**Background**
We build party attractions to order, each for a single event host. Hosts ask for a robot photographer that roams a room, finds guests, photographs them and shows the picture at once. It works among people who have never met it.

**Goals**
- Carry a 13.3 inch laptop (328 x 230 mm, 2 kg), a depth camera (280 mm wide, 0.55 kg, 12 V at 1.1 A, sees from 0.8 m, nods 27° each way) and an SLR with zoom of up to 0.9 kg (1/4-20 UNC socket).
- Hold the SLR's lens axis at least 0.75 m above the floor when it is aimed level.
- Bring the SLR to bear on a guest on any side, unaided, to within 2°.
- Let its aim be set from 30° down to 45° up.
- Travel at 1 m/s and run for 4 hours on a charge.
- Sense obstacles 0.15 to 0.6 m ahead, over a front arc of 80°.
- Let the SLR come off without tools for its card and battery. A release worked by accident must not drop it.
- Let anyone stop the wheels with one hand movement. It must not drive while charging.

**Constraints**
- Ten robots a year.
- Turn on the spot within a circle of 800 mm; at most 1.1 m high in any pose.
- At most 20 kg, as one person lifts it into a car.
- Stay upright when tilted 10° in any direction.
- Level indoor floors, hard or carpeted.
- On-board supply of 12 V.
- Parts cost of at most €3,000, without laptop, depth camera and SLR.
- Customers repair it themselves, with hand tools and parts by post.

# The design

**Who turns the camera**

The SLR must face a guest on any side to within 2°. A powered pan head could do that, but it needs a motor, a bearing and a controller at the top of a mast, and the depth camera would then look elsewhere. Two driven wheels can turn the whole robot, with both cameras and the screen. With 152 mm tyres 390 mm apart and 192 counts a turn, one count is π x 152 / 192 = 2.5 mm. One count forward on one side and back on the other turns the robot by 0.73°. That settles it: the base pans and the head is set by hand. It also saves the head's motors from a €3,000 budget.

Tilt needs little attention once set. At 15° up, the lens looks about 1.56 m high at 2.5 m, which is face height.

**A tall head on a small base**

The 800 mm turning circle and the lens height pull against each other, so the mass goes low. Two 12 V, 7.2 Ah lead-acid blocks lie on their sides under the deck, with their middle 65 mm above the floor. They hold 2 x 7.2 x 12 = 173 Wh; 4 hours at a mean of 36 W take 144 Wh. One block would last 2.4 hours at best. Lithium cells would be lighter, but they cost more and I want the ballast.

I estimate 18 kg in all, with the centre of mass 240 mm up and 50 mm behind the axle. A rear caster carries that. A front caster is needed too, as braking above 9.81 x 50 / 240 = 2 m/s² would pitch the robot forward. Four rigid supports would lift a drive tyre on an uneven floor, so the front caster stands 3 mm high and touches only when the robot nods. Two 1.5 mm packings on each stem set both heights: under the deck at the rear, above it in front.

The base deck is 10 mm HDPE, 452 mm from front to rear, routed from sheet. It takes tapping screws anywhere and insulates. HDPE creeps under screws, so at the drives hollow aluminium dowels, and at the casters the stems' spigots, carry the clamping force. They end 0.2 mm below the washers, so the deck is still pinched. The posts' screws do squeeze the HDPE, so they get 22 mm washers and thread lock.

A welded frame would need a jig and couldn't be mended by post. I use 25.4 mm T-slot profile, sawn and tapped M6. Four 256 mm posts carry a 6 mm acrylic deck for the laptop. An 8 mm foot plate on the rear posts carries two uprights with the depth camera's shelf. The mast stands behind them on two stubs, and a 114 mm arm brings the head forward above the depth camera. Fully nodded, that camera reaches 726 mm high; the lowest edge of the level head above it, a washer's, is at 738 mm.

At 20 kg, a forward push at the lens tips the robot over its front caster at 196 x 275 / 862 = 63 N at most. I take 65 N for everything above the deck.

**Wheels**

On thick carpet, 20 kg resists with about 10 N, and 0.5 m/s² adds 10 N. That is 20 x 0.076 / 2 = 0.76 N m a wheel. A 12 V worm gearmotor of the car-window kind is cheap and gives 2 N m rated, 5 N m stalled, at 150 rpm free.

Its output shaft shouldn't carry the robot, so each wheel has its own 12 mm stainless axle in two 6001 bearings. With all 196 N on one wheel, and a sideways skid that adds 118 N at the floor, the outer bearing takes (196 x 33 + 118 x 76) / 8 = 1.9 kN, against a static rating of about 2.4 kN. The axle sees (196 x 25 + 118 x 76) / 170 = 82 MPa there, and (196 x 10 + 118 x 76) / 132 = 83 MPa at the keyway. Even doubled for the notch, that is below the 190 MPa at which 303 steel yields. The key presses on the hub with 46 MPa at stall, where 6061-T6 yields at 276 MPa.

The bearing block is milled from 6061 bar, with outline and bearing seat in one set-up. It carries the motor, the deck above and the battery tray below. Axles and rims are turned. Each rim parts in the middle of its bed and closes with six M4 screws, so a tyre goes on without being stretched over the 96 mm flange.

**Setting and releasing the SLR**

The head's fork, platform, camera plate and lever are sintered from PA12; ten sets a year don't pay for a mould. Roll, tilt and pan hold by friction:

- Roll needs up to 8.8 N x 105 mm = 0.92 N m, at 60° with the SLR panned 45°. A disc spring presses with 580 N; at a friction of 0.2 and a radius of 10 mm, the arm's face alone gives 1.2 N m.
- Tilt needs 8.8 N x 64 mm = 0.56 N m at 35° down. I expect 1.5 N m from the wing knob.
- Pan turns on a rubber ring under a 200 N wave washer.

The roll and pan screws clamp steel sleeves, and the plastic turns on these, so aiming can't undo a screw. A cam lever clamps the dovetailed camera plate. A sprung tooth keeps the plate in when the lever is open, until a thumb presses it.

**Sensing, current and cables**

The depth camera sits well back, so its blind 0.8 m ends about 0.4 m ahead of the rim. Eight infrared range sensors, 14° apart, watch that zone, with gaps between their beams.

Each battery has a 15 A fuse. The two join in a keyed plug, then pass a 25 A fuse and a changeover main switch. Its off side leads to the charging socket, so charging and driving exclude each other. Two stop switches lie in line, each with a red paddle: one on the rear panel, which a guest in front can't reach, and one under the front edge of the laptop's deck. Either cuts both motor drivers off and shorts their supply, which brakes the wheels; the robot drives only with both paddles up. Each motor has a 7.5 A fuse, which a 12.5 A stall opens. A regulator holds the depth camera's 12 V as the batteries sag. The SLR's USB lead has a loose turn above its last tie, to pay out as the head is aimed.

**Building and mending**

Drives and casters are built on the bench and screwed to the deck. Sensors, boards, posts, battery tray, wheels and switch panel follow, then the upper deck, the front stop switch under it, the mast unit with the depth camera, the head, the SLR and the laptop. The battery plug goes in last. With it pulled, four screws lower the tray with its leads on.

**Against the brief**

- Payload: not shown yet. All three have their places, but the strength of frame and head under the 65 N push has to be worked out; the head's friction is to be tested.
- Lens axis: met, 862 mm when level.
- Facing a guest: met in wheel resolution, 0.73°; tyre slip is to be tested.
- Aim: met, 35° down to 55° up.
- Speed: met at 12 V, with 1.19 m/s free and about 1.1 m/s on carpet. Near the end of a charge, at 10.5 V, it falls to 1.19 x 10.5 / 12 - 0.09 = 0.95 m/s on carpet, which misses. The gearmotor must be one that runs a tenth faster, and the speed is to be tested.
- Four hours: missed by a little. At 3 A for the pair, lead-acid gives about 80% of its rating, and 0.8 x 173 = 138 Wh is less than 144. Blocks of 9 Ah come in the same size and must replace these. The run is then to be tested, also on the laptop's and the SLR's own batteries.
- Obstacles: missed for thin ones, though met in arc (98° between the outer beams) and range (0.1 to 0.8 m). A thin table leg can stand between two beams, and there is no bumper. A child's leg fits there too, so the front rim must get a soft bumper whose switches stop the motors; the travel it needs at 1 m/s has to be worked out, and must fit within the 800 mm circle, below the beams and above the front caster's swing.
- SLR release and catch: met in layout; the catch is to be tested.
- Stop: to be tested. One stroke does it from behind, on the rear panel, about 240 mm above the floor. For a guest in front or at the side, the second paddle stands out from the front edge of the laptop's deck, about 350 mm up, with nothing above it. Its tip is 175 mm ahead of the axle, so it lies 226 - 175 = 51 mm behind the front rim, and 213 - 14 = 199 mm in from either wheel. A grown arm of some 600 mm gets there, but its owner must stoop, so the reach from the front and both sides has to be tried.
- No driving on charge: met.
- Turning circle: met, 680 mm over the mast's screw heads.
- Height: met, about 0.97 m with the lens up.
- Mass: not shown yet. The parts drawn come to about 18 kg, which leaves less than 2 kg for bumper, skids and the extra weight of 9 Ah blocks; their mass has to be worked out.
- 10° tilt: to be tested. I expect about 16° at worst, sideways and to the rear, with the rear caster swung forward and away from that side.
- Floors: met on level hard floors; thick carpet is to be tested.
- Supply: met, with two 12 V batteries in parallel.
- Repair: met for whatever is screwed. Pressed and bonded bearings need a press, so for these the customer gets a whole drive or caster by post.
- Cost: not costed; the parts have to be priced against the €3,000 before release. The hand-set head, window-lift motors, lead-acid blocks and sawn profile serve it.

One weak spot can't stay. With the rear caster in its worst place, a push of 177 x 71 / 862 = 15 N at the lens, sideways and to the rear, can tip the robot. Two fixed skids, just clear of even a thick carpet, must catch it at the rear corners, within the 680 mm that it turns in; their places and the push it then stands from every side have to be worked out and tested, and they may catch on sills.

Three others I accept, as the brief asks for level floors and no upright pictures. The casters are unsprung, so a high sill can lift the drive tyres. There is no holding brake. Roll ends at 60°, so there are no upright-format pictures. But in its last 2° the SLR can touch the depth camera, if both are also tilted far up and the SLR is panned. That stays open: the groove in the fork must be shortened, to end the roll before they meet.

The model below still lacks the bumper, the skids, the 9 Ah blocks, the faster gearmotors and the shorter groove. No robot goes to a host until all five are in it and tried, and the front stop switch is tried too.

design.py (build123d, millimetres) builds the pieces and their assembly, and ends with product, the parts list, where each made piece names the folder of its shop programs. Its other words: bodies: what moves as one, the first standing still; joins: how the copies of a body hold; joints: a tree, each at 0 in the pose drawn; stops: copies that meet at the end of a range; couples: gears, screws, belts and cables; rolls: how it runs on the floor; cables: drawn only; order: each copy with the way it comes from, and how far; show: about six seconds of the product at work; along: threaded on before the wire is fixed; limbs: a latch, tab or flap that bends as part of its piece; yearly: how many are made in a year; spec: the ratings, loads, sizes and flows of such a product; drives: what moves each axis; tools: tool points with their payload; unit: two parts of one bought reducer or screw. Part 1 of 4:

FILE: design.py
"""Party photographer robot: a two-wheeled base that carries a laptop, a depth camera and an SLR. It faces -y."""

import math

from build123d import *


UP = (Align.CENTER, Align.CENTER, Align.MIN)
DOWN = (Align.CENTER, Align.CENTER, Align.MAX)
SIDES = (-1, 1)  # the robot's right and left
CLEAR = {3: 3.4, 4: 4.5, 5: 5.5, 6: 6.6}
PITCH = {3: 0.5, 4: 0.7, 5: 0.8, 6: 1}
CHIP_ROOM = 3  # pitches of drilled hole under a blind thread
PILOT_D = 2.3  # for 2.9 tapping screws
LEAD_IN, EDGE_BREAK = 0.5, 0.3
WASHER_T, LARGE_WASHER_T, WAVE_T = 1.6, 2, 0.5
SEAT_DEEP, SEAT_PLAY = 2, 0.1  # shallow seats that place posts and spacers
POST_PLAY = 0.4  # in its seat, as the profile comes up to 0.2 over its size

# Drive wheels; x is measured from the middle of the robot
TYRE_D, TYRE_W, WHEEL_X, TREAD_BLOCKS = 152, 32, 195, 40
AXLE_Z = TYRE_D / 2
RIM_D, RIM_W, BEAD_D, FLANGE_T = 96, 28, 84, 3
RIM_X, RIM_SPLIT = WHEEL_X - RIM_W / 2, RIM_W / 2  # the rim parts in the middle of its bed, to take the tyre
WEB_FROM, WEB_TO, RIM_HUB_D, RIM_HUB_TO, RECESS_D = 4, 16, 20, 22, 62
DISH_D, DISH_MOUTH_D, DISH_BEVEL = 66, 80, 4.5  # the outer half's bore sits on the web
RIM_HOLES = [(14, 23, 0), (6, 16, 30)]  # diameter, radius, first angle; six of each
RIM_SCREW_R, RIM_SCREW_COUNT, RIM_TAP = 37, 6, 7.5  # from the inner side
VALVE_D, VALVE_FOOT_D, VALVE_HOLE, VALVE_L, VALVE_LEAN = 7.7, 9.5, 10, 31, 30  # Schrader valve, ISO 4570 8V1
BEAD_STRETCH = 0.4
KEY_W, KEY_L, KEY_SUNK, KEYWAY_TO = 4, 16, 2.5, 7.8  # DIN 6885; 46 MPa on the hub at 5 N m

# Bearing blocks and axles
BLOCK_X, BLOCK_T, BLOCK_W, BLOCK_ABOVE, BLOCK_BELOW = 174, 19, 92, 25, 43.5
BLOCK_SCREW_Y, BLOCK_TAP, BLOCK_TOP_TAP, MOTOR_TAP, SMALL_TAP = 35, 15, 16, 12, 5.5
DOWEL_D, DOWEL_SUNK = 10, 3  # hollow dowels set each block's toe, and take its screws' force off the deck
AXLE_D, MAIN_BEARING_D, MAIN_BEARING_W, SHOULDER_D = 12, 28, 8, 24  # 6001 bearings
COVER_D, COVER_T, COVER_SCREW_R = 45, 2, 18
COVER_SCREWS = [(COVER_SCREW_R * math.cos(math.radians(a)), COVER_SCREW_R * math.sin(math.radians(a))) for a in (90, 210, 330)]
AXLE_X, AXLE_HEAD_D, AXLE_HEAD_L, AXLE_L = 140.5, 18, 8.5, 62
AXLE_SOCKET, AXLE_TAP, DRIVE_SLOT_W, DRIVE_SLOT_DEEP = 11, 12, 3.05, 5.5
SEAT_TIGHT, SLIP = 0.008, 0.04  # k5 and N7 seats for the bearings
SEAT_END = BLOCK_X - AXLE_X
KEY_X = RIM_X + WEB_FROM
DISC_D, DISC_T, MAGNET_BORE, MAGNET_T, MAGNET_POLES = 66, 1, 56, 1.5, 96  # 192 counts a turn
TRACK_R = (DISC_D + MAGNET_BORE) / 4
DISC_X = AXLE_X + AXLE_HEAD_L
SLEEVE_D, SLEEVE_BORE = 16.5, 12.1
DISC_SPACER_L = BLOCK_X - 2 * MAIN_BEARING_W - DISC_X - DISC_T
WHEEL_SPACER_L = RIM_X + WEB_FROM - BLOCK_X

# Worm gearmotors
WORM_X, WORM_RISE, WORM_RATIO, CASE_R, CASE_FACE, LUG_T = 132, 37, 35, 33.5, 8, 5
CAN_D, CAN_FROM, CAN_L, ROTOR_SHAFT_D, OUTPUT_D = 38, 36, 70, 6, 8
DRIVE_PIN_D, DRIVE_PIN_L, DRIVE_PIN_AT = 3, 16, 11.5  # hardened, across the output shaft
LUGS = [(-40, 0), (40, 0), (-24, -32), (24, -32)]
MOTOR_SPACER_D, MOTOR_SPACER_L = 9, BLOCK_X - BLOCK_T + SEAT_DEEP - WORM_X - CASE_FACE
CAN_SCREWS = [(s * 14.5, -s * 13.5) for s in SIDES]

# Base deck
DECK_D, DECK_T, REAR_R = 452, 10, 197
DECK_Z = AXLE_Z + BLOCK_ABOVE
DECK_TOP = DECK_Z + DECK_T
NOTCH_X, NOTCH_Y, NOTCH_R = 176, 88, 8
MOTOR_SLOT_W, MOTOR_SLOT_Y, MOTOR_SLOT_R = 44, (-70, 122), 15
SPOT_D, SPOT_DEEP = 18.4, 0.5  # spot faces gauge the sheet, which comes 0.4 thick or thin, under the washers of blocks and stems
SPOT_Z = DECK_TOP - SPOT_DEEP
DECK_PINCH = 0.2  # dowels and caster stems end this far under their washers
DECK_GRIP = DECK_T - SPOT_DEEP - DECK_PINCH
OUTLET_AT, OUTLET_BODY, OUTLET_FEET, OUTLET_WINDOW = (-40, 110), (16, 8.2), (-13, 13), (18, 10)  # XT60 socket for the batteries
MOTOR_FUSES = [(s * 45, 160) for s in SIDES]
BLOCK_SCREWS = [(s * (BLOCK_X - BLOCK_T / 2), t * BLOCK_SCREW_Y) for s in SIDES for t in SIDES]
LAMP_L, LAMP_SCREW_X, LAMP_Y = 180, 84, (-112, 135)

# Batteries on their tray
BATTERY = (94, 151, 65)  # 12 V 7.2 Ah block, lying on its side
TRAY_T, TRAY_TOP = 4, AXLE_Z - BLOCK_BELOW
FOAM, FOAM_T = (25, 130), 5  # squeezed to 3.5 between battery and deck
TRAY_CORNERS = [(BLOCK_X, BLOCK_W / 2), (90, 88)]
PIN_D, PIN_H, BATTERY_PLAY, PIN_TRAVEL = 6, 16, 0.1, 4  # the pins are set against the batteries in slots
END_PINS = [(s * x, s * (BATTERY[1] / 2 + PIN_D / 2 + BATTERY_PLAY)) for s in SIDES for x in (41, -14)]
SIDE_PINS = [(s * (BATTERY[0] + PIN_D / 2 + 2 * BATTERY_PLAY), -41) for s in SIDES]
TRAY_PINS = END_PINS + SIDE_PINS
TRAY_WINDOW, BATTERY_FUSES = (62, 116), [(s * 120, 50) for s in SIDES]

# Casters
CASTER_Y, CASTER_SWIVEL, TRAIL, CASTER_D, CASTER_W, CASTER_TRACK = 185, 50, 40, 76, 25, 38
STEM_D, STEM_L, SPIGOT_D, STEM_FLANGE_D, STEM_FLANGE_T, STEM_SHOULDER_D = 10, 37, 12, 32, 4, 12.6
STEM_TAP = 10.5
SHIM_T, SHIMS = 1.5, 2  # under the deck at the rear; the front stem has rings on top instead, so it stands high and the drive tyres stay loaded
SPIGOT_L = SHIMS * SHIM_T + DECK_GRIP
STEM_SEATS = [(0, s * CASTER_Y) for s in SIDES]
SWIVEL_Z, BARREL_D, BARREL_L, BARREL_FLOOR, BARREL_HOLE = 92, 22, 24, 2, 16
BARREL_PORT_D, BARREL_PORT_AT = 4, 7
SWIVEL_BEARING_D, SWIVEL_BEARING_W, BOND_GAP = 19, 5, 0.04  # 6800 bearings, pressed on the stem and bonded in the barrel
CASTER_SPACER_D, CASTER_SPACER_BORE, CASTER_SPACER_L = STEM_SHOULDER_D, STEM_D + 0.1, BARREL_L - BARREL_FLOOR - 2 * SWIVEL_BEARING_W  # between the inner rings
LEG_T, EYE_R, EYE_D, EYE_DROP, LEG_ROOT_R = 10, 9, 8, SWIVEL_Z - CASTER_D / 2, 5.5
COLLAR_D, COLLAR_L, COLLAR_BOSS, COLLAR_BORE, SET_SCREW_L = 19, 11, 3, 10.05, 4
PIVOT_D, PIVOT_L, PIVOT_SEAT_L, CLIP_AT, CLIP_GROOVE_D, CLIP_GROOVE_W = 6, 64, 17.6, 29.2, 5, 0.75  # DIN 6799 5
HUB_D, HUB_L = 32, 20

# T-slot frame
PROFILE, SLOT_MOUTH, SLOT_LIP, SLOT_WIDE, SLOT_SIDE, SLOT_FLOOR, CORE, PROFILE_R, PORT_D = 25.4, 6.5, 2.2, 14.2, 1.8, 5.8, 9, 1.5, 5
END_TAP, CROSS_HOLE_D = 18, 6.4
HALF = PROFILE / 2
POST_L, POST_X, POST_Y, POST_Z = 256, 86, (-86, 172), DECK_TOP - SEAT_DEEP
POSTS = [(s * POST_X, y) for y in POST_Y for s in SIDES]
UPPER_D, UPPER_T, UPPER_Y, UPPER_Z = 360, 6, sum(POST_Y) / 2, POST_Z + POST_L
UPPER_TOP = UPPER_Z + UPPER_T
FOOT_T, FOOT_MARGIN = 8, 14
UPRIGHT_L, UPRIGHT_X, UPRIGHT_Y, UPRIGHT_Z = 259, 16, 240, UPPER_TOP + FOOT_T
SHELF_PLATE_Z = UPRIGHT_Z + UPRIGHT_L
SHELF_W, SHELF_D, SHELF_T, SHELF_Y, PLATE_T, HEAD_ROOM_D = 122, 76, 6, 220, 3, 12
SHELF_TOP = SHELF_PLATE_Z + PLATE_T + SHELF_T
SHELF_SCREWS = [(s * 52, t * 17) for s in SIDES for t in SIDES]
KINECT_SCREWS = [(s * 34, -20) for s in SIDES]
ANGLE_T, ANGLE_SHORT, ANGLE_LONG, BRACKET_W = 3, 25, 50, 24
SHELF_BRACKET_HOLES, BRACKET_HOLE = (11, 36.4), 15
STUB_L, STUB_Z = 57, (425, 570)
CLAMP_W, CLAMP_H, CLAMP_T = 56, 24, 5
MAST_L, MAST_TOP, MAST_Y = 370, 770, UPRIGHT_Y + PROFILE + STUB_L
ARM_L, ARM_Z = 114, MAST_TOP - HALF
ARM_END = MAST_Y - HALF - ARM_L

# Tripod head; the platform is drawn about the tilt axis
BOSS_D, FORK_T, KNUCKLE_RISE, FINGER_W, FINGER_GAP, FINGER_ROOT = 36, 20, 32, 8, 0.25, 11
SLIT_W, SLIT_DEEP = 1.5, 9  # the outer fingers lie on the tongues, and spring open or shut on these slits
KNUCKLE_W = 5 * FINGER_W + 2 * FINGER_GAP
KNUCKLE = (0, ARM_END - FORK_T / 2, ARM_Z + KNUCKLE_RISE)
ROLL_TRAVEL, ROLL_PIN_D, ROLL_PIN_L, ROLL_PIN_OUT, ROLL_PIN_R, ROLL_PIN_AT = 60, 3, 12, 4, 14, -45  # a pin in the arm's corner ends the roll each way
ROLL_SLEEVE_D, ROLL_SLEEVE_BORE, PRINT_PLAY = 12, 6.4, 0.3  # the screw clamps the sleeve, and the fork turns on it
DISC_SPRING, DISC_SPRING_H, DISC_SPRING_SUNK = (25, 12.2, 0.7), 1, 0.5  # DIN 2093 C 25, 1.6 high when free; 580 N as fitted
ROLL_SLEEVE_L = FORK_T - DISC_SPRING_SUNK + DISC_SPRING_H
FENDER_D, FENDER_T, BOLT_SUNK = 38, 1.5, 3
HEAD_TILT, TILT_DOWN, TILT_UP = 15, 35, 55
PLATFORM_X, PLATFORM_W, PLATFORM_Y, PLATFORM_Z = 10, 52, (-48, 25), (14, 22, 27.5)
QUICK_W, QUICK_L, QUICK_T, QUICK_LAND, DOVETAIL, QUICK_PLAY, QUICK_Y, PAD_T = 42, 60, 13, 2.5, 3, 0.3, -14, 2
KEY_RIB_X, KEY_RIB, KEY_RIB_L = -13, (3, 1.5), 44  # off centre, so the plate goes in one way only
CATCH_X, CATCH_W, CATCH_T, CATCH_ROOT, CATCH_SLIT, CATCH_ROOM = 24, 8, 2.5, -16, 0.8, 3  # a tongue of the floor
CATCH_TOOTH, CATCH_RAMP, CATCH_PRESSED = 1.5, 3.7, 4  # its tooth stands before the plate until a thumb presses it down by so many degrees
SOCKET_Y, TRIPOD_D, TRIPOD_HEAD_D, TRIPOD_HEAD_T, TRIPOD_L = -7, 6.35, 16, 3, 12  # 1/4-20 UNC
TRIPOD_GRIP, PAN_SLEEVE_D, PAD_D, PAD_BORE, PAD_SQUEEZED = 7.5, 8.3, 34, 26, 1.7  # the screw clamps the sleeve to the SLR, which turns on the pad
PAN_TRAVEL, PEG_D, PEG_H, TAIL_W, TAIL_T, CAMERA_BACK = 45, 6, 7, 12, 6, 25  # the SLR's back meets a peg on the plate's tail
PEG_Y = SOCKET_Y + (CAMERA_BACK + PEG_D / 2) / math.cos(math.radians(PAN_TRAVEL))
CAM_R, CAM_THROW, CAM_BITE, CAM_T, LEVER_Y, LEVER_L = 8.5, 2, 1.5, 11, -26, 23
CAM_SHORT, LEVER_SPARE = 75, 35  # the cam meets the plate this far before dead centre, and can go on this far: 1 mm, against 0.1 of play in its pivot
LEVER_OPEN, SCALLOP_FLAT = 180 - LEVER_SPARE, 2
LEVER_BOSS, LEVER_NUT_SUNK, LEVER_PIVOT_D, LEVER_BORE = 5.5, 5, 5, 5.05  # a shoulder screw in reamed holes
LEVER_X = PLATFORM_X - QUICK_W / 2 - CAM_R - CAM_THROW * math.cos(math.radians(CAM_SHORT)) + CAM_BITE
LENS_Z, MOUNT_Y, LENS_L = 36, -42, 87

# Depth camera and laptop
KINECT_TILT, KINECT_RANGE, KINECT_PIVOT = 9, 27, (0, 217, SHELF_TOP + 18)
BAR_W, BAR_Y, BAR_Z, BAR_EYES = 280, (-38, 27), (16, 51), (-64, -13, 13)
LAPTOP_W, LAPTOP_D, LAPTOP_PAD_T, LAPTOP_SLOPE = 328, 215, 7, 3
LAPTOP_HINGE = (0, 80, UPPER_TOP + LAPTOP_PAD_T + 15)
LID_LEAN, LID_L, LID_T, LID_OFF, LID_LUG_X, SCREEN = 17, 222, 8, 10.5, 118, (294, 166)
LAPTOP_PADS = [(s * 95, y) for s in SIDES for y in (-45, 45)]

# Range sensors round the front rim
SENSORS, SENSOR_STEP, SENSOR_R, SENSOR_HOLES, SENSOR_Z, EAR_T = 8, 14, 207, 37, 7.5, 1.5
SENSOR_ANGLES = [(k - (SENSORS - 1) / 2) * SENSOR_STEP for k in range(SENSORS)]
TIN_T, TIN_W, TIN_H, TIN_FOOT, TIN_HEEL_W, TIN_SCREWS = 1.5, 46, 12.5, 17, 30, [(-9, 12), (9, 12)]  # bracket

# Boards and what carries them
BOARD_T, TALL_SPACER, TALL_SPACER_D = 1.6, 10, 6
LOW_SPACER, STANDOFF_D, STANDOFF_L = 5, 4.2, 8  # self-clinching M3 standoffs
CONTROLLER, CONTROLLER_HOLES, CONTROLLER_Y = (110, 70), [(s * 50, t * 30) for s in SIDES for t in SIDES], -118
CONTROLLER_INPUTS, CONTROLLER_DRIVERS, CONTROLLER_ENCODERS = [(x, 29) for x in (-19, 0, 19)], [(s * 36, 29) for s in SIDES], [(s * 36, 20) for s in SIDES]
CONTROLLER_TERMINAL, CONTROLLER_USB = (-49, -7), (47, -8)
USB_LEGS, USB_LEG_D = [(CONTROLLER_USB[0] - 2, CONTROLLER_USB[1] + s * 6.02) for s in SIDES], 2.33  # USB B socket
DRIVER, DRIVER_HOLES, DRIVER_TERMINAL, DRIVER_SOCKET = (48, 44), [(s * 20, t * 18) for s in SIDES for t in SIDES], (0, 16), (0, -18)
DRIVER_X, DRIVER_Y, DRIVER_Z, DRIVER_FEET = 68, 96, 27, (-15, 15)
INPUT, INPUT_HOLES, INPUT_SENSORS, INPUT_SOCKET = (40, 36), [(s * 16, t * 14) for s in SIDES for t in SIDES], [(x, 12) for x in (-7, 0, 7)], (0, -14)
STAND_X, STAND_Y, STAND_T, STAND_BEND, STAND_W, STAND_FOOT, STAND_FEET = 28, 48, 3, 4, 42, 26, [(-14, 17), (14, 17)]
INPUT_PLACES = [(54, 0), (96, 0), (146, 27)]  # height above the deck, slant
ENCODER_X, ENCODER_W, ENCODER_SOCKET, ENCODER_TURNS = (25, 60), 20, (57, 0), (-25, -155)  # along a radius, down to the rear on either side
ENCODER_HOLES = [(44, s * 6) for s in SIDES]  # outside disc and gear case, so the board comes out on its own
REGULATOR_Y, REGULATOR_FEET, BUS_AT, BUS_FEET = 128, (-34, 34), (-12, -28), (-38, 38)

# Switch panel
PANEL_W, PANEL_T, PANEL_Z, PANEL_EAR = 202, 3, (192, 305), (50, 13)
PANEL_Y = POST_Y[1] + HALF
PANEL_SCREWS = [(s * POST_X, z) for s in SIDES for z in (PANEL_Z[0] + 12, PANEL_Z[1] - 14)]
SWITCH_D, SWITCHES = 12, [(x, 238) for x in (50, 0, -50)]  # battery or charger, run or stop, lights
STOP_Y, STOP_DROP, STOP_W = -133, 22, 60  # the front stop switch hangs on an angle under the upper deck's edge
STOP_SCREWS = [(s * 22, STOP_Y + BRACKET_HOLE) for s in SIDES]
JACK_D, JACK_AT, FUSE_SCREW_X = 18, (55, 208), 12
FUSES = [((-34, 269), 0), ((-25, 228), 90), ((25, 228), 90)]  # place and turn: main, electronics, charger
HUB_AT, HUB_SLANT, ADAPTER_AT, BRICK_AT, BRICK_SLANT = (-34, 308), 30, (78, 316), (41, 292), -35
TIES, TIE_LOOP, TIE_T = [(*POSTS[2], 312), *[(-UPRIGHT_X, UPRIGHT_Y, z) for z in (470, 540)]], (4.4, 8.4), 1.2


def polar(r, degrees):
    return (r * math.cos(math.radians(degrees)), r * math.sin(math.radians(degrees)))


def turned_by(point, degrees):
    c, s = polar(1, degrees)
    return (point[0] * c - point[1] * s, point[0] * s + point[1] * c)


def tangent_point(outside, centre, r, hand):
    """Where a line from a point outside touches a circle."""
    dx, dy = outside[0] - centre[0], outside[1] - centre[1]
    x, y = polar(r, math.degrees(math.atan2(dy, dx) + hand * math.acos(r / math.hypot(dx, dy))))
    return (centre[0] + x, centre[1] + y)


SENSOR_PILOTS = [turned_by((x, y - SENSOR_R), a) for a in SENSOR_ANGLES for x, y in TIN_SCREWS]
CONTROLLER_PILOTS = [(x, CONTROLLER_Y + y) for x, y in CONTROLLER_HOLES]
DRIVER_PILOTS = [(s * (DRIVER_X + BRACKET_HOLE), DRIVER_Y + y) for s in SIDES for y in DRIVER_FEET]
STAND_PILOTS = [(STAND_X + x, STAND_Y + y) for x, y in STAND_FEET]
UNIT_PILOTS = [(0, REGULATOR_Y + y) for y in REGULATOR_FEET] + [(BUS_AT[0] + x, BUS_AT[1]) for x in BUS_FEET] + [(OUTLET_AT[0] + x, OUTLET_AT[1]) for x in OUTLET_FEET]
LAMP_PILOTS = [(s * LAMP_SCREW_X, y) for y in LAMP_Y for s in SIDES]
DECK_PILOTS = SENSOR_PILOTS + CONTROLLER_PILOTS + DRIVER_PILOTS + STAND_PILOTS + UNIT_PILOTS + LAMP_PILOTS
FUSE_SCREWS = [(x + polar(s * FUSE_SCREW_X, turn)[0], z + polar(s * FUSE_SCREW_X, turn)[1]) for (x, z), turn in FUSES for s in SIDES]
MOTOR_FUSE_SCREWS, BATTERY_FUSE_SCREWS = ([(x, y + s * FUSE_SCREW_X) for x, y in places for s in SIDES] for places in (MOTOR_FUSES, BATTERY_FUSES))
RIM_SCREWS = [polar(RIM_SCREW_R, k * 360 / RIM_SCREW_COUNT) for k in range(RIM_SCREW_COUNT)]
ENCODER_SCREWS = [turned_by(hole, turn) for turn in ENCODER_TURNS for hole in ENCODER_HOLES]
STAND_HOLES = [(turned_by(h, slant)[0], z + turned_by(h, slant)[1]) for z, slant in INPUT_PLACES for h in INPUT_HOLES]


# ---------------------------------------------------------------- decks and plates

def make_base_deck():
    with BuildPart() as deck:
        with BuildSketch() as plan:
            Circle(DECK_D / 2)
            Rectangle(DECK_D, DECK_D, align=(Align.CENTER, Align.MIN), mode=Mode.SUBTRACT)
            with Locations((0, DECK_D / 2 - REAR_R)):
                Circle(REAR_R)
            with Locations(*[(s * (NOTCH_X + DECK_D / 4), 0) for s in SIDES]):
                RectangleRounded(DECK_D / 2, 2 * NOTCH_Y, NOTCH_R, mode=Mode.SUBTRACT)
            with Locations(*[(s * WORM_X, sum(MOTOR_SLOT_Y) / 2) for s in SIDES]):
                RectangleRounded(MOTOR_SLOT_W, MOTOR_SLOT_Y[1] - MOTOR_SLOT_Y[0], MOTOR_SLOT_R, mode=Mode.SUBTRACT)
            with Locations(OUTLET_AT):
                RectangleRounded(*OUTLET_WINDOW, 2.5, mode=Mode.SUBTRACT)
        extrude(amount=DECK_T)
        with BuildSketch(Plane.XY.offset(DECK_T)):
            with Locations(*POSTS):
                RectangleRounded(PROFILE + POST_PLAY, PROFILE + POST_PLAY, PROFILE_R + POST_PLAY / 2)
            with Locations(*CONTROLLER_PILOTS):
                Circle((TALL_SPACER_D + SEAT_PLAY) / 2)
        extrude(amount=-SEAT_DEEP, mode=Mode.SUBTRACT)
        with BuildSketch(Plane.XY.offset(DECK_T)):
            with Locations(*BLOCK_SCREWS, *STEM_SEATS):
                Circle(SPOT_D / 2)
        extrude(amount=-SPOT_DEEP, mode=Mode.SUBTRACT)
        for d, places in ((CLEAR[6], POSTS), (DOWEL_D, BLOCK_SCREWS), (SPIGOT_D, STEM_SEATS), (CLEAR[3], MOTOR_FUSE_SCREWS), (PILOT_D, DECK_PILOTS)):
            with Locations(*places):
                Hole(d / 2)
    return deck.part


def make_upper_deck():
    with BuildPart() as deck:
        Cylinder(UPPER_D / 2, UPPER_T, align=UP)
        with Locations(*[(x, y - UPPER_Y) for x, y in STOP_SCREWS]):
            Hole(CLEAR[4] / 2)
        with Locations(*[(x, y - UPPER_Y) for x, y in POSTS]):
            Hole(CLEAR[6] / 2)
    return deck.part


def tray_blank():
    with BuildPart() as tray:
        with BuildSketch() as plan:
            half = TRAY_CORNERS + [(-x, y) for x, y in reversed(TRAY_CORNERS)]
            Polygon(*half, *[(-x, -y) for x, y in half], align=None)
            fillet(plan.vertices(), 6)
            for pins, turn in ((END_PINS, 90), (SIDE_PINS, 0)):
                with Locations(*pins):
                    SlotCenterToCenter(PIN_TRAVEL, CLEAR[4], rotation=turn, mode=Mode.SUBTRACT)
            with GridLocations(BATTERY[0], 0, 2, 1):
                RectangleRounded(*TRAY_WINDOW, 12, mode=Mode.SUBTRACT)
        extrude(amount=TRAY_T)
        with Locations(*BLOCK_SCREWS):
            Hole(CLEAR[6] / 2)
        with Locations(*BATTERY_FUSE_SCREWS):
            Hole(CLEAR[3] / 2)
    return tray.part


def tray_rims(face):
    """The outline and the two windows of a face of the tray."""
    return [face.outer_wire(), *face.inner_wires().sort_by(SortBy.LENGTH)[-2:]]


def make_battery_tray():
    blank = tray_blank()
    with BuildPart() as tray:
        add(blank)
        chamfer([edge for face in tray.faces().filter_by(Plane.XY) for rim in tray_rims(face) for edge in rim.edges()], EDGE_BREAK)
    return tray.part


def make_battery_pad():
    with BuildPart() as pad:
        with BuildSketch():
            RectangleRounded(*FOAM, 5)
        extrude(amount=FOAM_T)
    return pad.part


def make_switch_panel():
    low, high = PANEL_Z
    with BuildPart() as panel:
        with BuildSketch() as face:
            half = [(PANEL_EAR[0] - PANEL_EAR[1], low + PANEL_EAR[1]), (PANEL_EAR[0], low), (PANEL_W / 2, low), (PANEL_W / 2, high)]
            Polygon(*[(x, z - low) for x, z in half + [(-x, z) for x, z in reversed(half)]], align=None)
            fillet(face.vertices(), 3)
        extrude(amount=PANEL_T)
        for d, places in ((CLEAR[6], PANEL_SCREWS), (SWITCH_D + 0.2, SWITCHES), (JACK_D + 0.2, [JACK_AT]), (CLEAR[3], FUSE_SCREWS)):
            with Locations(*[(x, z - low) for x, z in places]):
                Hole(d / 2)
    return panel.part


def make_foot_plate():  # carries the uprights on the rear posts
    reach = UPRIGHT_Y - POST_Y[1]
    with BuildPart() as plate:
        with BuildSketch() as plan:
            half = [(POST_X + FOOT_MARGIN, -FOOT_MARGIN), (POST_X + FOOT_MARGIN, FOOT_MARGIN), (UPRIGHT_X + FOOT_MARGIN + 4, reach + FOOT_MARGIN)]
            Polygon(*half, *[(-x, y) for x, y in reversed(half)], align=None)
            fillet(plan.vertices(), 6)
        extrude(amount=FOOT_T)
        with Locations(*[(s * x, y) for s in SIDES for x, y in ((POST_X, 0), (UPRIGHT_X, reach))]):
            Hole(CLEAR[6] / 2)
    return plate.part


SHELF_BRACKET_SCREW = (-UPRIGHT_X, UPRIGHT_Y - HALF - BRACKET_HOLE - SHELF_Y)
UPRIGHT_SCREWS = [(s * UPRIGHT_X, UPRIGHT_Y - SHELF_Y) for s in SIDES]


def make_shelf_plate():
    with BuildPart() as plate:
        with BuildSketch():
            RectangleRounded(SHELF_W - 4, SHELF_D - 6, 4)
        extrude(amount=PLATE_T)
        with Locations(*UPRIGHT_SCREWS):
            Hole(CLEAR[6] / 2)
        with Locations(*SHELF_SCREWS, SHELF_BRACKET_SCREW):
            Hole(CLEAR[4] / 2)
        with Locations(*KINECT_SCREWS):
            Hole(CLEAR[3] / 2)
    return plate.part


def make_shelf():
    with BuildPart() as shelf:
        with BuildSketch():
            RectangleRounded(SHELF_W, SHELF_D, 2)
        extrude(amount=SHELF_T)
        with Locations(*UPRIGHT_SCREWS, SHELF_BRACKET_SCREW):
            Hole(HEAD_ROOM_D / 2)
        with Locations(*SHELF_SCREWS, *KINECT_SCREWS):
            Hole(CLEAR[4] / 2)
    return shelf.part


def make_clamp_plate():  # bridges both uprights
    with BuildPart() as plate:
        with BuildSketch():
            RectangleRounded(CLAMP_W, CLAMP_H, 4)
        extrude(amount=CLAMP_T)
        Hole(CLEAR[6] / 2)
    return plate.part


# ---------------------------------------------------------------- T-slot members and angles

def t_slot_section():
    lip, floor = HALF - SLOT_LIP, CORE / 2
    flank = [(SLOT_MOUTH / 2, HALF), (SLOT_MOUTH / 2, lip), (SLOT_WIDE / 2, lip), (SLOT_WIDE / 2, lip - SLOT_SIDE), (SLOT_FLOOR / 2, floor)]
    with BuildSketch() as section:
        RectangleRounded(PROFILE, PROFILE, PROFILE_R)
        with PolarLocations(0, 4):
            Polygon(*reversed(flank), *[(-x, y) for x, y in flank], align=None, mode=Mode.SUBTRACT)
        Circle(PORT_D / 2, mode=Mode.SUBTRACT)
    return section.sketch


def tapped_member(length):
    """A length of the profile with M6 in both ends."""
    section = t_slot_section()
    with BuildPart() as member:
        extrude(section, amount=length)
        with Locations((0, 0, END_TAP), (0, 0, length)):
            Cylinder(3, END_TAP, align=DOWN, mode=Mode.SUBTRACT)
    return member.part


def make_post():
    return tapped_member(POST_L)


def make_upright():
    return tapped_member(UPRIGHT_L)


def make_stub():
    return tapped_member(STUB_L)


def make_arm():
    blank = tapped_member(ARM_L)
    with BuildPart() as arm:
        add(blank)
        with Locations(polar(ROLL_PIN_R, -ROLL_PIN_AT)):
            Cylinder(ROLL_PIN_D / 2, ROLL_PIN_L - ROLL_PIN_OUT + 1, align=UP, mode=Mode.SUBTRACT)
    return arm.part


MAST_HOLES = [z - MAST_TOP + MAST_L for z in (*STUB_Z, ARM_Z)]


def make_mast():
    section = t_slot_section()
    with BuildPart() as mast:
        extrude(section, amount=MAST_L)
        chamfer(mast.edges().group_by(Axis.Z)[-1], EDGE_BREAK)  # the top lies open to the hand; the lower end has a cap
        with Locations(*[(0, 0, z) for z in MAST_HOLES]):
            Cylinder(CROSS_HOLE_D / 2, PROFILE, rotation=(90, 0, 0), mode=Mode.SUBTRACT)
    return mast.part


def angle_piece(long_leg, width, short_holes, long_holes):
    """Stock angle along z with its short leg along x; a hole is (diameter, from the corner, along the width)."""
    with BuildPart() as angle:
        with BuildSketch():
            Polygon((0, 0), (ANGLE_SHORT, 0), (ANGLE_SHORT, ANGLE_T), (ANGLE_T, ANGLE_T), (ANGLE_T, long_leg), (0, long_leg), align=None)
        extrude(amount=width / 2, both=True)
        for d, x, z in short_holes:
            with Locations((x, 0, z)):
                Cylinder(d / 2, 2 * ANGLE_T, rotation=(90, 0, 0), mode=Mode.SUBTRACT)
        for d, y, z in long_holes:
            with Locations((0, y, z)):
                Cylinder(d / 2, 2 * ANGLE_T, rotation=(0, 90, 0), mode=Mode.SUBTRACT)
    return angle.part


CORNER_BRACKET = (ANGLE_SHORT, BRACKET_W, [(CLEAR[6], BRACKET_HOLE, 0)], [(CLEAR[6], BRACKET_HOLE, 0)])
SHELF_BRACKET = (ANGLE_LONG, BRACKET_W, [(CLEAR[4], BRACKET_HOLE, 0)], [(CLEAR[6], y, 0) for y in SHELF_BRACKET_HOLES])
DRIVER_BRACKET = (ANGLE_LONG, DRIVER[0] + 2, [(CLEAR[3], BRACKET_HOLE, z) for z in DRIVER_FEET], [(STANDOFF_D, DRIVER_Z + y, x) for x, y in DRIVER_HOLES])


def make_corner_bracket():
    return angle_piece(*CORNER_BRACKET)


def make_shelf_bracket():
    return angle_piece(*SHELF_BRACKET)


def make_driver_bracket():
    return angle_piece(*DRIVER_BRACKET)


STOP_BRACKET = (ANGLE_LONG, STOP_W, [(CLEAR[4], BRACKET_HOLE, x) for x, y in STOP_SCREWS], [(SWITCH_D + 0.2, STOP_DROP, 0)])


def make_stop_bracket():
    blank = angle_piece(*STOP_BRACKET)
    with BuildPart() as bracket:
        add(blank)
        fillet(bracket.edges().filter_by(Axis.X).group_by(Axis.Y)[-1], 6)
        chamfer(bracket.faces().sort_by(Axis.X)[0].outer_wire().edges(), EDGE_BREAK)  # its front lies open to the hand
    return bracket.part


# ---------------------------------------------------------------- bent sheet

def bent_side(t, r, high, foot):
    """An L in side view, with the inner radius r."""
    with BuildSketch(Plane.YZ) as side:
        Polygon((0, 0), (foot, 0), (foot, t), (t, t), (t, high), (0, high), align=None)
        fillet(side.vertices().sort_by_distance((t, t, 0))[0], r)
        fillet(side.vertices().sort_by_distance((0, 0, 0))[0], r + t)
    return side.sketch


TIN_TOE, TIN_CORNER = 7, 2


def make_sensor_bracket():
    side = bent_side(TIN_T, TIN_T, TIN_H, TIN_FOOT)
    with BuildPart() as bracket:
        extrude(side, amount=TIN_W / 2, both=True)
        with BuildSketch():
            half = [(TIN_W / 2, 0), (TIN_W / 2, TIN_TOE), (TIN_HEEL_W / 2, TIN_FOOT)]
            Polygon(*half, *[(-x, y) for x, y in reversed(half)], align=None)
        extrude(amount=TIN_H, mode=Mode.INTERSECT)
        fillet(bracket.edges().filter_by(Axis.Y).group_by(Axis.Z)[-1], TIN_CORNER)
        with Locations(*TIN_SCREWS):
            Hole(CLEAR[3] / 2)
        with Locations(*[(s * SENSOR_HOLES / 2, 0, SENSOR_Z) for s in SIDES]):
            Cylinder(CLEAR[3] / 2, 2 * TIN_T, rotation=(90, 0, 0), mode=Mode.SUBTRACT)
    return bracket.part


def stand_face(start):
    """The board stand's upright part, from the height start."""
    top, slant = INPUT_PLACES[-1]
    with BuildSketch() as face:
        with Locations((0, start)):
            Rectangle(STAND_W, top - INPUT[1] / 4 - start, align=(Align.CENTER, Align.MIN))
        with Locations((0, top)):
            RectangleRounded(INPUT[0] + 2, INPUT[1] + 2, 3, rotation=slant)
    return face.sketch


def make_board_stand():
    side, face = bent_side(STAND_T, STAND_BEND, STAND_FOOT, STAND_FOOT), stand_face(STAND_FOOT)
    with BuildPart() as stand:
        extrude(side, amount=STAND_W / 2, both=True)
        extrude(Plane.XZ * face, amount=-STAND_T)
        with Locations(*STAND_FEET):
            Hole(CLEAR[3] / 2)
        with Locations(*[(x, 0, z) for x, z in STAND_HOLES]):
            Cylinder(STANDOFF_D / 2, 2 * STAND_T, rotation=(90, 0, 0), mode=Mode.SUBTRACT)
    return stand.part


# ---------------------------------------------------------------- drive

def lathe_piece(outline):
    """A round piece along z from its half section of (radius, z)."""
    with BuildPart() as piece:
        with BuildSketch(Plane.XZ):
            Polygon(*outline, align=None)
        revolve(axis=Axis.Z)
    return piece.part


def drilled_depth(d, thread_depth):
    return thread_depth + CHIP_ROOM * PITCH[d]


def tapped_hole(d, depth):
    """A blind metric thread over its tap drill."""
    CounterBoreHole((d - PITCH[d]) / 2, d / 2, depth, drilled_depth(d, depth))


def make_bearing_block():
    with BuildPart() as block:
        with Locations((0, (BLOCK_ABOVE - BLOCK_BELOW) / 2)):
            Box(BLOCK_W, BLOCK_ABOVE + BLOCK_BELOW, BLOCK_T, align=DOWN)
        fillet(block.edges().filter_by(Axis.Z), 2)
        CounterBoreHole(SHOULDER_D / 2, (MAIN_BEARING_D - SEAT_TIGHT) / 2, 2 * MAIN_BEARING_W)
        chamfer(block.edges().filter_by(GeomType.CIRCLE).group_by(Axis.Z)[-1].sort_by(SortBy.RADIUS)[-1], LEAD_IN)
        with Locations(*COVER_SCREWS):
            tapped_hole(3, SMALL_TAP)
        with Locations(Plane(origin=(0, 0, -BLOCK_T), x_dir=(-1, 0, 0), z_dir=(0, 0, -1))):
            with Locations(*LUGS):
                tapped_hole(5, MOTOR_TAP)
                Hole((MOTOR_SPACER_D + SEAT_PLAY) / 2, SEAT_DEEP)
            with Locations(*ENCODER_SCREWS):
                tapped_hole(3, SMALL_TAP)
        for y, way, depth in ((BLOCK_ABOVE, 1, BLOCK_TOP_TAP), (-BLOCK_BELOW, -1, BLOCK_TAP)):
            with Locations(*[Plane(origin=(s * BLOCK_SCREW_Y, y, -BLOCK_T / 2), z_dir=(0, way, 0)) for s in SIDES]):
                tapped_hole(6, depth)
                if way > 0:
                    Hole(DOWEL_D / 2, DOWEL_SUNK)
    return block.part


def make_bearing_cover():
    with BuildPart() as cover:
        Cylinder(COVER_D / 2, COVER_T, align=UP)
        Hole(SHOULDER_D / 2)
        with Locations(*COVER_SCREWS):
            Hole(CLEAR[3] / 2)
    return cover.part


def axle_outline():
    c, head, seat, end = LEAD_IN, AXLE_HEAD_D / 2, (AXLE_D + SEAT_TIGHT) / 2, (AXLE_D - SLIP) / 2
    return [(head - c, 0), (head, c), (head, AXLE_HEAD_L), (seat, AXLE_HEAD_L), (seat, SEAT_END), (end, SEAT_END + c), (end, AXLE_L - c), (end - c, AXLE_L)]


KEYWAY_AT = KEY_X - AXLE_X + KEY_L / 2


def make_axle():
    blank = lathe_piece([(0, 0), *axle_outline(), (0, AXLE_L)])
    with BuildPart() as axle:
        add(blank)
        with Locations(Rot(180, 0, 0)):
            CounterSinkHole(OUTPUT_D / 2, OUTPUT_D / 2 + LEAD_IN, AXLE_SOCKET, counter_sink_angle=90)
        with Locations((0, 0, AXLE_L)):
            tapped_hole(5, AXLE_TAP)
        Box(AXLE_HEAD_D, DRIVE_SLOT_W, DRIVE_SLOT_DEEP, align=UP, mode=Mode.SUBTRACT)  # takes the gearmotor's drive pin
        with BuildSketch(Plane.ZX.offset(AXLE_D / 2 - KEY_SUNK)):
            with Locations((KEYWAY_AT, 0)):
                SlotOverall(KEY_L, KEY_W)
        extrude(amount=KEY_W, mode=Mode.SUBTRACT)
    return axle.part


def make_encoder_disc():  # carries the magnet ring
    with BuildPart() as disc:
        Cylinder(DISC_D / 2, DISC_T, align=UP)
        Hole(SLEEVE_BORE / 2 + 0.05)
    return disc.part


def sleeve(outside, bore, length):
    with BuildPart() as piece:
        Cylinder(outside / 2, length, align=UP)
        chamfer(piece.edges().filter_by(GeomType.CIRCLE).sort_by(Axis.Z)[-1], EDGE_BREAK)
        Hole(bore / 2)
    return piece.part


def make_disc_spacer():
    return sleeve(SLEEVE_D, SLEEVE_BORE, DISC_SPACER_L)


def make_wheel_spacer():
    return sleeve(SLEEVE_D, SLEEVE_BORE, WHEEL_SPACER_L)


def make_motor_spacer():
    return sleeve(MOTOR_SPACER_D, CLEAR[5], MOTOR_SPACER_L)


def make_block_dowel():
    return sleeve(DOWEL_D - SLIP, CLEAR[6], DOWEL_SUNK + DECK_GRIP)


def rim_outline():
    """Half sections of the inner half: its recess, and its outside from the flange to the hub."""
    bore, recess, lip, bead, web, hub, c = AXLE_D / 2, RECESS_D / 2, RIM_D / 2, BEAD_D / 2, (DISH_D - SLIP) / 2, RIM_HUB_D / 2, LEAD_IN
    return ([(bore, WEB_FROM + c), (bore + c, WEB_FROM), (recess - 1, WEB_FROM), (recess, WEB_FROM - 1), (recess, c), (recess + c, 0)],
            [(lip - 1, 0), (lip, 1), (lip, FLANGE_T - c), (lip - c, FLANGE_T), (bead, FLANGE_T), (bead, RIM_SPLIT), (web, RIM_SPLIT), (web, WEB_TO - c), (web - c, WEB_TO),
             (hub + 1, WEB_TO), (hub, WEB_TO + 1), (hub, RIM_HUB_TO - c), (hub - c, RIM_HUB_TO)])


def outer_rim_outline():
    """Half sections of the outer half: its bed and flange, and its dish."""
    lip, bead, dish, flange, c = RIM_D / 2, BEAD_D / 2, DISH_D / 2, RIM_W - FLANGE_T, LEAD_IN
    return ([(bead, RIM_SPLIT), (bead, flange), (lip - c, flange), (lip, flange + c), (lip, RIM_W - 1), (lip - 1, RIM_W)],
            [(DISH_MOUTH_D / 2, RIM_W), (dish, RIM_W - DISH_BEVEL), (dish, RIM_SPLIT + c), (dish + c, RIM_SPLIT)])


VALVE_LINE = Plane(origin=(0, -BEAD_D / 2, RIM_SPLIT), x_dir=(1, 0, 0), z_dir=(0, *polar(1, VALVE_LEAN)))


def valve_notch(side):
    """The valve lies between the halves, in a round notch that is open toward the other half."""
    with BuildSketch(VALVE_LINE.offset(-VALVE_HOLE / 2)) as notch:
        Circle(VALVE_HOLE / 2)
        with Locations((0, side * VALVE_HOLE)):
            Rectangle(VALVE_HOLE, 2 * VALVE_HOLE)
    return notch.sketch


def make_rim():
    recess, outside = rim_outline()
    blank, notch = lathe_piece([*recess, *outside, (AXLE_D / 2, RIM_HUB_TO)]), valve_notch(-1)
    with BuildPart() as rim:
        add(blank)
        for d, r, first in RIM_HOLES:
            with PolarLocations(r, 6, first):
                Hole(d / 2)
        with Locations(*RIM_SCREWS):
            Hole(CLEAR[4] / 2)
        Box(KEY_W, KEYWAY_TO, RIM_W, align=(Align.CENTER, Align.MIN, Align.MIN), mode=Mode.SUBTRACT)
        extrude(notch, amount=2.5 * VALVE_HOLE, mode=Mode.SUBTRACT)
    return rim.part


def make_outer_rim():
    bed, dish = outer_rim_outline()
    blank, notch = lathe_piece(bed + dish), valve_notch(1)
    with BuildPart() as rim:
        add(blank)
        with Locations(*[Pos(x, y, RIM_SPLIT) * Rot(180, 0, 0) for x, y in RIM_SCREWS]):
            tapped_hole(4, RIM_TAP)
        extrude(notch, amount=2.5 * VALVE_HOLE, mode=Mode.SUBTRACT)
    return rim.part


# ---------------------------------------------------------------- casters

STEM_TOP = DECK_Z - SHIMS * SHIM_T - SWIVEL_Z


def stem_outline():
    c, shaft, spigot = LEAD_IN, (STEM_D + SEAT_TIGHT) / 2, (SPIGOT_D - 0.1) / 2
    flange, shoulder, under, top = STEM_FLANGE_D / 2, STEM_SHOULDER_D / 2, STEM_TOP - STEM_FLANGE_T, STEM_TOP + SPIGOT_L
    return [(shaft - c, -STEM_L), (shaft, c - STEM_L), (shaft, 0), (shoulder, 0), (shoulder, 1), (shoulder + under - 1, under), (flange - c, under), (flange, under + c),
            (flange, STEM_TOP), (spigot, STEM_TOP), (spigot, top - c), (spigot - c, top)]


def make_caster_stem():
    top = STEM_TOP + SPIGOT_L
    blank = lathe_piece([(0, -STEM_L), *stem_outline(), (0, top)])
    with BuildPart() as stem:
        add(blank)
        with Locations((0, 0, top)):
            tapped_hole(6, STEM_TAP)
    return stem.part


def make_caster_shim():
    with BuildPart() as shim:
        Cylinder(STEM_FLANGE_D / 2, SHIM_T, align=UP)
        Hole(SPIGOT_D / 2 + 0.15)
    return shim.part


def caster_side():
    """The caster arm in side view: barrel, slanted leg and eye."""
    r, eye = BARREL_D / 2, (TRAIL, -EYE_DROP)
    heel, neck = (r + LEG_ROOT_R, -BARREL_L), (r, 0)
    under, over = tangent_point(heel, eye, EYE_R, 1), tangent_point(neck, eye, EYE_R, -1)
    with BuildSketch() as side:
        Polygon((-r, 0), (-r, -BARREL_L), heel, under, over, neck, align=None)
        fillet(side.vertices().sort_by_distance(heel)[0], LEG_ROOT_R)
        with Locations(eye):
            Circle(EYE_R)
    return side.sketch


def make_caster_arm():
    side, r = caster_side(), BARREL_D / 2
    with BuildPart() as arm:
        extrude(Plane.YZ * side, amount=LEG_T / 2, both=True)
        Box(BARREL_D, BARREL_D, BARREL_L, align=DOWN)
        with BuildSketch():
            Rectangle(2 * BARREL_D, BARREL_D, align=(Align.CENTER, Align.MAX))
            Circle(r, mode=Mode.SUBTRACT)
        extrude(amount=-BARREL_L, mode=Mode.SUBTRACT)
        CounterBoreHole(BARREL_HOLE / 2, (SWIVEL_BEARING_D + BOND_GAP) / 2, BARREL_L - BARREL_FLOOR, BARREL_L)
        CounterSinkHole(1, SWIVEL_BEARING_D / 2 + LEAD_IN, 1, counter_sink_angle=90)
        with Locations((0, TRAIL, -EYE_DROP)):
            Cylinder(EYE_D / 2, LEG_T, rotation=(0, 90, 0), mode=Mode.SUBTRACT)
        with Locations(Plane(origin=(0, -r, -BARREL_PORT_AT), z_dir=(0, -1, 0))):
            Hole(BARREL_PORT_D / 2, r)
    return arm.part


def make_caster_spacer():
    return sleeve(CASTER_SPACER_D, CASTER_SPACER_BORE, CASTER_SPACER_L)


def collar_outline():
    r, c, boss = COLLAR_D / 2, LEAD_IN, STEM_SHOULDER_D / 2
    return [(r, 0), (r, COLLAR_L - c), (r - c, COLLAR_L), (boss, COLLAR_L), (boss, COLLAR_L + COLLAR_BOSS)]


def make_caster_collar():
    r = COLLAR_D / 2
    blank = lathe_piece([(0, 0), *collar_outline(), (0, COLLAR_L + COLLAR_BOSS)])
    with BuildPart() as collar:
        add(blank)
        Hole(COLLAR_BORE / 2)
        with Locations(Plane(origin=(0, -r, COLLAR_L / 2), z_dir=(0, -1, 0))):
            Hole(2, r)  # M4
    return collar.part


def pivot_outline():
    """One half of the caster axle, from the middle outward."""
    seat, run, groove, c = (EYE_D - SLIP) / 2, (PIVOT_D - 0.05) / 2, CLIP_GROOVE_D / 2, LEAD_IN
    return [(seat, PIVOT_SEAT_L / 2 - c), (seat - c, PIVOT_SEAT_L / 2), (run, PIVOT_SEAT_L / 2), (run, CLIP_AT), (groove, CLIP_AT), (groove, CLIP_AT + CLIP_GROOVE_W),
            (run, CLIP_AT + CLIP_GROOVE_W), (run, PIVOT_L / 2 - c), (run - c, PIVOT_L / 2)]


def make_caster_axle():
    half = [*pivot_outline(), (0, PIVOT_L / 2)]
    return lathe_piece([(r, -z) for r, z in reversed(half)] + half)


# ---------------------------------------------------------------- tripod head

TONGUES = [s * (FINGER_W + FINGER_GAP) for s in SIDES]


def make_head_fork():
    r = FORK_T / 2
    with BuildPart() as fork:
        with BuildSketch(Plane.XZ):
            Circle(BOSS_D / 2)
            half = [(BOSS_D / 2 - 3, 4), (KNUCKLE_W / 2, KNUCKLE_RISE - FINGER_ROOT - 5), (KNUCKLE_W / 2, KNUCKLE_RISE)]
            Polygon(*half, *[(-x, z) for x, z in reversed(half)], align=None)
        extrude(amount=r, both=True)
        with Locations((0, 0, KNUCKLE_RISE)):
            Cylinder(r, KNUCKLE_W, rotation=(0, 90, 0))
            Cylinder(CLEAR[6] / 2, KNUCKLE_W, rotation=(0, 90, 0), mode=Mode.SUBTRACT)
        with Locations(*[(s * (FINGER_W + FINGER_GAP / 2), 0, KNUCKLE_RISE - FINGER_ROOT) for s in SIDES]):
            Box(FINGER_W + FINGER_GAP, FORK_T, 2 * FORK_T, align=UP, mode=Mode.SUBTRACT)
        with Locations(*[(s * (KNUCKLE_W / 2 - FINGER_W - SLIT_W / 2), 0, KNUCKLE_RISE - FINGER_ROOT) for s in SIDES]):
            Box(SLIT_W, FORK_T, SLIT_DEEP, align=DOWN, mode=Mode.SUBTRACT)
        with BuildSketch(Plane.YZ.offset(-KNUCKLE_W / 2)):
            with Locations((0, KNUCKLE_RISE)):
                RegularPolygon(5.2, 6, major_radius=False)  # holds the head of the M6 bolt
        extrude(amount=BOLT_SUNK, mode=Mode.SUBTRACT)
        with Locations(Plane.XZ.offset(r)):
            CounterBoreHole((ROLL_SLEEVE_D + PRINT_PLAY) / 2, DISC_SPRING[0] / 2 + PRINT_PLAY, DISC_SPRING_SUNK)
        with BuildSketch(Plane.XZ.offset(-r)):  # the ends of this groove are the roll's stops
            sweep = ROLL_TRAVEL - math.degrees(PRINT_PLAY / ROLL_PIN_R)
            with BuildLine(mode=Mode.PRIVATE):
                track = CenterArc((0, 0), ROLL_PIN_R, ROLL_PIN_AT - sweep, 2 * sweep)
            SlotArc(track, ROLL_PIN_D + 2 * PRINT_PLAY)
        extrude(amount=ROLL_PIN_OUT + 0.5, mode=Mode.SUBTRACT)
    return fork.part


def make_roll_sleeve():
    return sleeve(ROLL_SLEEVE_D, ROLL_SLEEVE_BORE, ROLL_SLEEVE_L)


def make_pan_sleeve():
    return sleeve(PAN_SLEEVE_D, ROLL_SLEEVE_BORE, TRIPOD_GRIP)

def dovetail(play):
    """The camera plate's section, standing on the platform's floor; all play lies on the lever's side."""
    w, floor = QUICK_W / 2 + play, PLATFORM_Z[1]
    half = [(w, floor), (w, floor + QUICK_LAND), (w - DOVETAIL, floor + QUICK_LAND + DOVETAIL), (w - DOVETAIL, floor + QUICK_T)]
    return [(PLATFORM_X - play + x, z) for x, z in half] + [(PLATFORM_X - play - x, z) for x, z in reversed(half)]


def catch_side():
    """The safety catch in side view: tongue, tooth and lead-in."""
    floor, tooth = PLATFORM_Z[1], QUICK_Y - QUICK_L / 2 - PRINT_PLAY
    tip = tooth - 1 - CATCH_RAMP
    return [(CATCH_ROOT, floor - CATCH_T), (CATCH_ROOT, floor), (tooth, floor), (tooth, floor + CATCH_TOOTH), (tooth - 1, floor + CATCH_TOOTH), (tip, floor - 0.5), (tip, floor - CATCH_T)]


def make_head_platform():
    (front, rear), (under, floor, top), r = PLATFORM_Y, PLATFORM_Z, FORK_T / 2
    corner = math.degrees(math.atan2(FINGER_ROOT, r) + math.acos(r / math.hypot(r, FINGER_ROOT)))
    with BuildPart() as platform:
        with BuildSketch(Plane.XY.offset(under)):
            with Locations((PLATFORM_X, (front + rear) / 2)):
                RectangleRounded(PLATFORM_W, rear - front, 3)
        extrude(amount=top - under)
        with BuildSketch(Plane.XZ.offset(-QUICK_L / 2 - QUICK_Y)):
            Polygon(*dovetail(QUICK_PLAY), align=None)
        extrude(amount=rear - front, mode=Mode.SUBTRACT)
        with Locations((LEVER_X, LEVER_Y, under - LEVER_BOSS)):
            Cylinder(CAM_R, floor - under + LEVER_BOSS, align=UP)
        with Locations((LEVER_X, LEVER_Y, floor)):
            Cylinder(CAM_R + CAM_THROW + 1, top - floor, align=UP, mode=Mode.SUBTRACT)
        with Locations((LEVER_X, LEVER_Y)):
            Hole(LEVER_BORE / 2)
        with Locations((PLATFORM_X + KEY_RIB_X, QUICK_Y + QUICK_L / 2, floor)):
            Box(KEY_RIB[0], KEY_RIB_L, KEY_RIB[1], align=(Align.CENTER, Align.MAX, Align.MIN))
        with Locations((CATCH_X, CATCH_ROOT, floor)):
            Box(CATCH_W + 2 * CATCH_SLIT, CATCH_ROOT - front, CATCH_T + CATCH_ROOM, align=(Align.CENTER, Align.MAX, Align.MAX), mode=Mode.SUBTRACT)
        with BuildSketch(Plane.YZ.offset(CATCH_X)):
            Polygon(*catch_side(), align=None)
        extrude(amount=CATCH_W / 2, both=True)
        for x in TONGUES:  # their slanted edges are the tilt stops
            with BuildSketch(Plane.YZ.offset(x)):
                ends = []
                for way, travel in ((-1, TILT_DOWN), (1, TILT_UP)):
                    y, z = polar(r, travel - corner)
                    ends.append([(way * y, z), (way * (y - (under - z) * z / y), under)])
                Polygon(ends[0][1], ends[0][0], ends[1][0], ends[1][1], align=None)
                Circle(r)
                Circle(CLEAR[6] / 2, mode=Mode.SUBTRACT)
            extrude(amount=FINGER_W / 2, both=True)
    return platform.part


def make_camera_plate():
    floor = PLATFORM_Z[1]
    with BuildPart() as plate:
        with BuildSketch(Plane.XZ):
            Polygon(*[(x - PLATFORM_X, z - floor) for x, z in dovetail(0)], align=None)
        extrude(amount=QUICK_L / 2, both=True)
        chamfer(plate.edges().filter_by(Axis.Z).group_by(Axis.Y)[-1].group_by(Axis.Z)[0], 1)
        with BuildSketch(Plane.XY.offset(QUICK_T)):
            SlotCenterPoint((0, QUICK_L / 2), (0, PEG_Y - QUICK_Y), TAIL_W)
        extrude(amount=-TAIL_T)
        with Locations((0, PEG_Y - QUICK_Y, QUICK_T)):
            Cylinder(PEG_D / 2, PEG_H, align=UP)
        with Locations(Plane(origin=(0, SOCKET_Y - QUICK_Y, 0), z_dir=(0, 0, -1))):
            CounterBoreHole((PAN_SLEEVE_D + PRINT_PLAY) / 2, TRIPOD_HEAD_D / 2 + 0.5, QUICK_T + PAD_SQUEEZED - TRIPOD_GRIP + WAVE_T)  # 1/4-20 UNC tripod screw
        with Locations((KEY_RIB_X - QUICK_PLAY, QUICK_L / 2)):
            Box(KEY_RIB[0] + 4 * QUICK_PLAY, KEY_RIB_L + 1, KEY_RIB[1] + PRINT_PLAY, align=(Align.CENTER, Align.MAX, Align.MIN), mode=Mode.SUBTRACT)
        with BuildSketch():  # the lever's cam presses on this scallop's flat, and is caught between its lips
            with Locations(Pos(LEVER_X - PLATFORM_X, LEVER_Y - QUICK_Y + SCALLOP_FLAT / 4) * Pos(*polar(CAM_THROW, -CAM_SHORT))):
                SlotCenterToCenter(SCALLOP_FLAT, 2 * CAM_R, rotation=90)
        extrude(amount=QUICK_T, mode=Mode.SUBTRACT)
    return plate.part


def make_camera_pad():
    with BuildPart() as pad:
        Cylinder(PAD_D / 2, PAD_T, align=UP)
        Hole(PAD_BORE / 2)
    return pad.part


LEVER_TAB = (PLATFORM_X - PLATFORM_W / 2 - LEVER_X, 5, 6)  # its inner face, its thickness, how far it hangs down


def make_lock_lever():
    inner, thick, hang = LEVER_TAB
    with BuildPart() as lever:
        with BuildSketch() as plan:
            with Locations(polar(CAM_THROW, LEVER_SPARE - CAM_SHORT)):
                Circle(CAM_R)
            with Locations((inner, 0)):
                Rectangle(thick, LEVER_L, align=(Align.MAX, Align.MAX))
        extrude(amount=CAM_T)
        with Locations((inner, -LEVER_L, 0)):
            Box(thick, LEVER_L - CAM_R - 2, hang, align=(Align.MAX, Align.MIN, Align.MAX))
        fillet(lever.edges().filter_by(Axis.Z).group_by(Axis.Y)[0], 1.5)
        Hole(LEVER_BORE / 2)
        with BuildSketch(Plane.XY.offset(CAM_T)):
            RegularPolygon(3.65, 6, major_radius=False)  # keys an ISO 10511 M4 lock nut
        extrude(amount=-LEVER_NUT_SUNK, mode=Mode.SUBTRACT)
    return lever.part


# ---------------------------------------------------------------- circuit boards

def bare_board(size, holes, centre=(0, 0)):
    with BuildPart() as board:
        with BuildSketch():
            with Locations(centre):
                RectangleRounded(*size, 2)
        extrude(amount=BOARD_T)
        with Locations(*holes):
            Hole(1.6)
    return board.part


def make_controller_board():
    blank = bare_board(CONTROLLER, CONTROLLER_HOLES)
    with BuildPart() as board:
        add(blank)
        with Locations(*USB_LEGS):
            Hole(USB_LEG_D / 2)
    return board.part


def make_driver_board():
    return bare_board(DRIVER, DRIVER_HOLES)


def make_input_board():
    return bare_board(INPUT, INPUT_HOLES)


def make_encoder_board():
    return bare_board((ENCODER_X[1] - ENCODER_X[0], ENCODER_W), ENCODER_HOLES, (sum(ENCODER_X) / 2, 0))


# ---------------------------------------------------------------- bought: fasteners and bearings

def button_screw(d, length):  # ISO 7380
    head, high, key = {3: (5.7, 1.65, 2), 4: (7.6, 2.2, 2.5), 5: (9.5, 2.75, 3), 6: (10.5, 3.3, 4)}[d]
    with BuildPart() as screw:
        with BuildSketch(Plane.XZ):
            with BuildLine():
                Polyline((0.65 * key, high), (0, high), (0, -length), (0.4 * d, -length), (d / 2, 0.1 * d - length), (d / 2, 0), (head / 2, 0), (head / 2, 0.15 * high))
                RadiusArc((head / 2, 0.15 * high), (0.65 * key, high), -0.6 * head)
            make_face()
        revolve(axis=Axis.Z)
        with BuildSketch(Plane.XY.offset(high)):
            RegularPolygon(key / 2, 6, major_radius=False)
        extrude(amount=-0.6 * high, mode=Mode.SUBTRACT)
    return screw.part


def cap_screw(length):  # ISO 4762 M5
    with BuildPart() as screw:
        Cylinder(4.25, 5, align=UP)
        Cylinder(2.5, length, align=DOWN)
        with BuildSketch(Plane.XY.offset(5)):
            RegularPolygon(2, 6, major_radius=False)
        extrude(amount=-2.5, mode=Mode.SUBTRACT)
    return screw.part


def tapping_screw(length):  # 2.9 pan head
    blank = lathe_piece([(0, -length), (0.3, -length), (1.45, 2.3 - length), (1.45, 0), (2.75, 0), (2.75, 1.4), (1.8, 2.4), (0, 2.4)])
    with BuildPart() as screw:
        add(blank)
        with Locations((0, 0, 2.4)):
            for turn in (0, 90):
                Box(2.8, 0.7, 1.2, rotation=(0, 0, turn), align=DOWN, mode=Mode.SUBTRACT)
    return screw.part


LEVER_SHOULDER, LEVER_THREAD = WAVE_T + LEVER_BOSS + PLATFORM_Z[1] - PLATFORM_Z[0] + CAM_T - LEVER_NUT_SUNK, 7
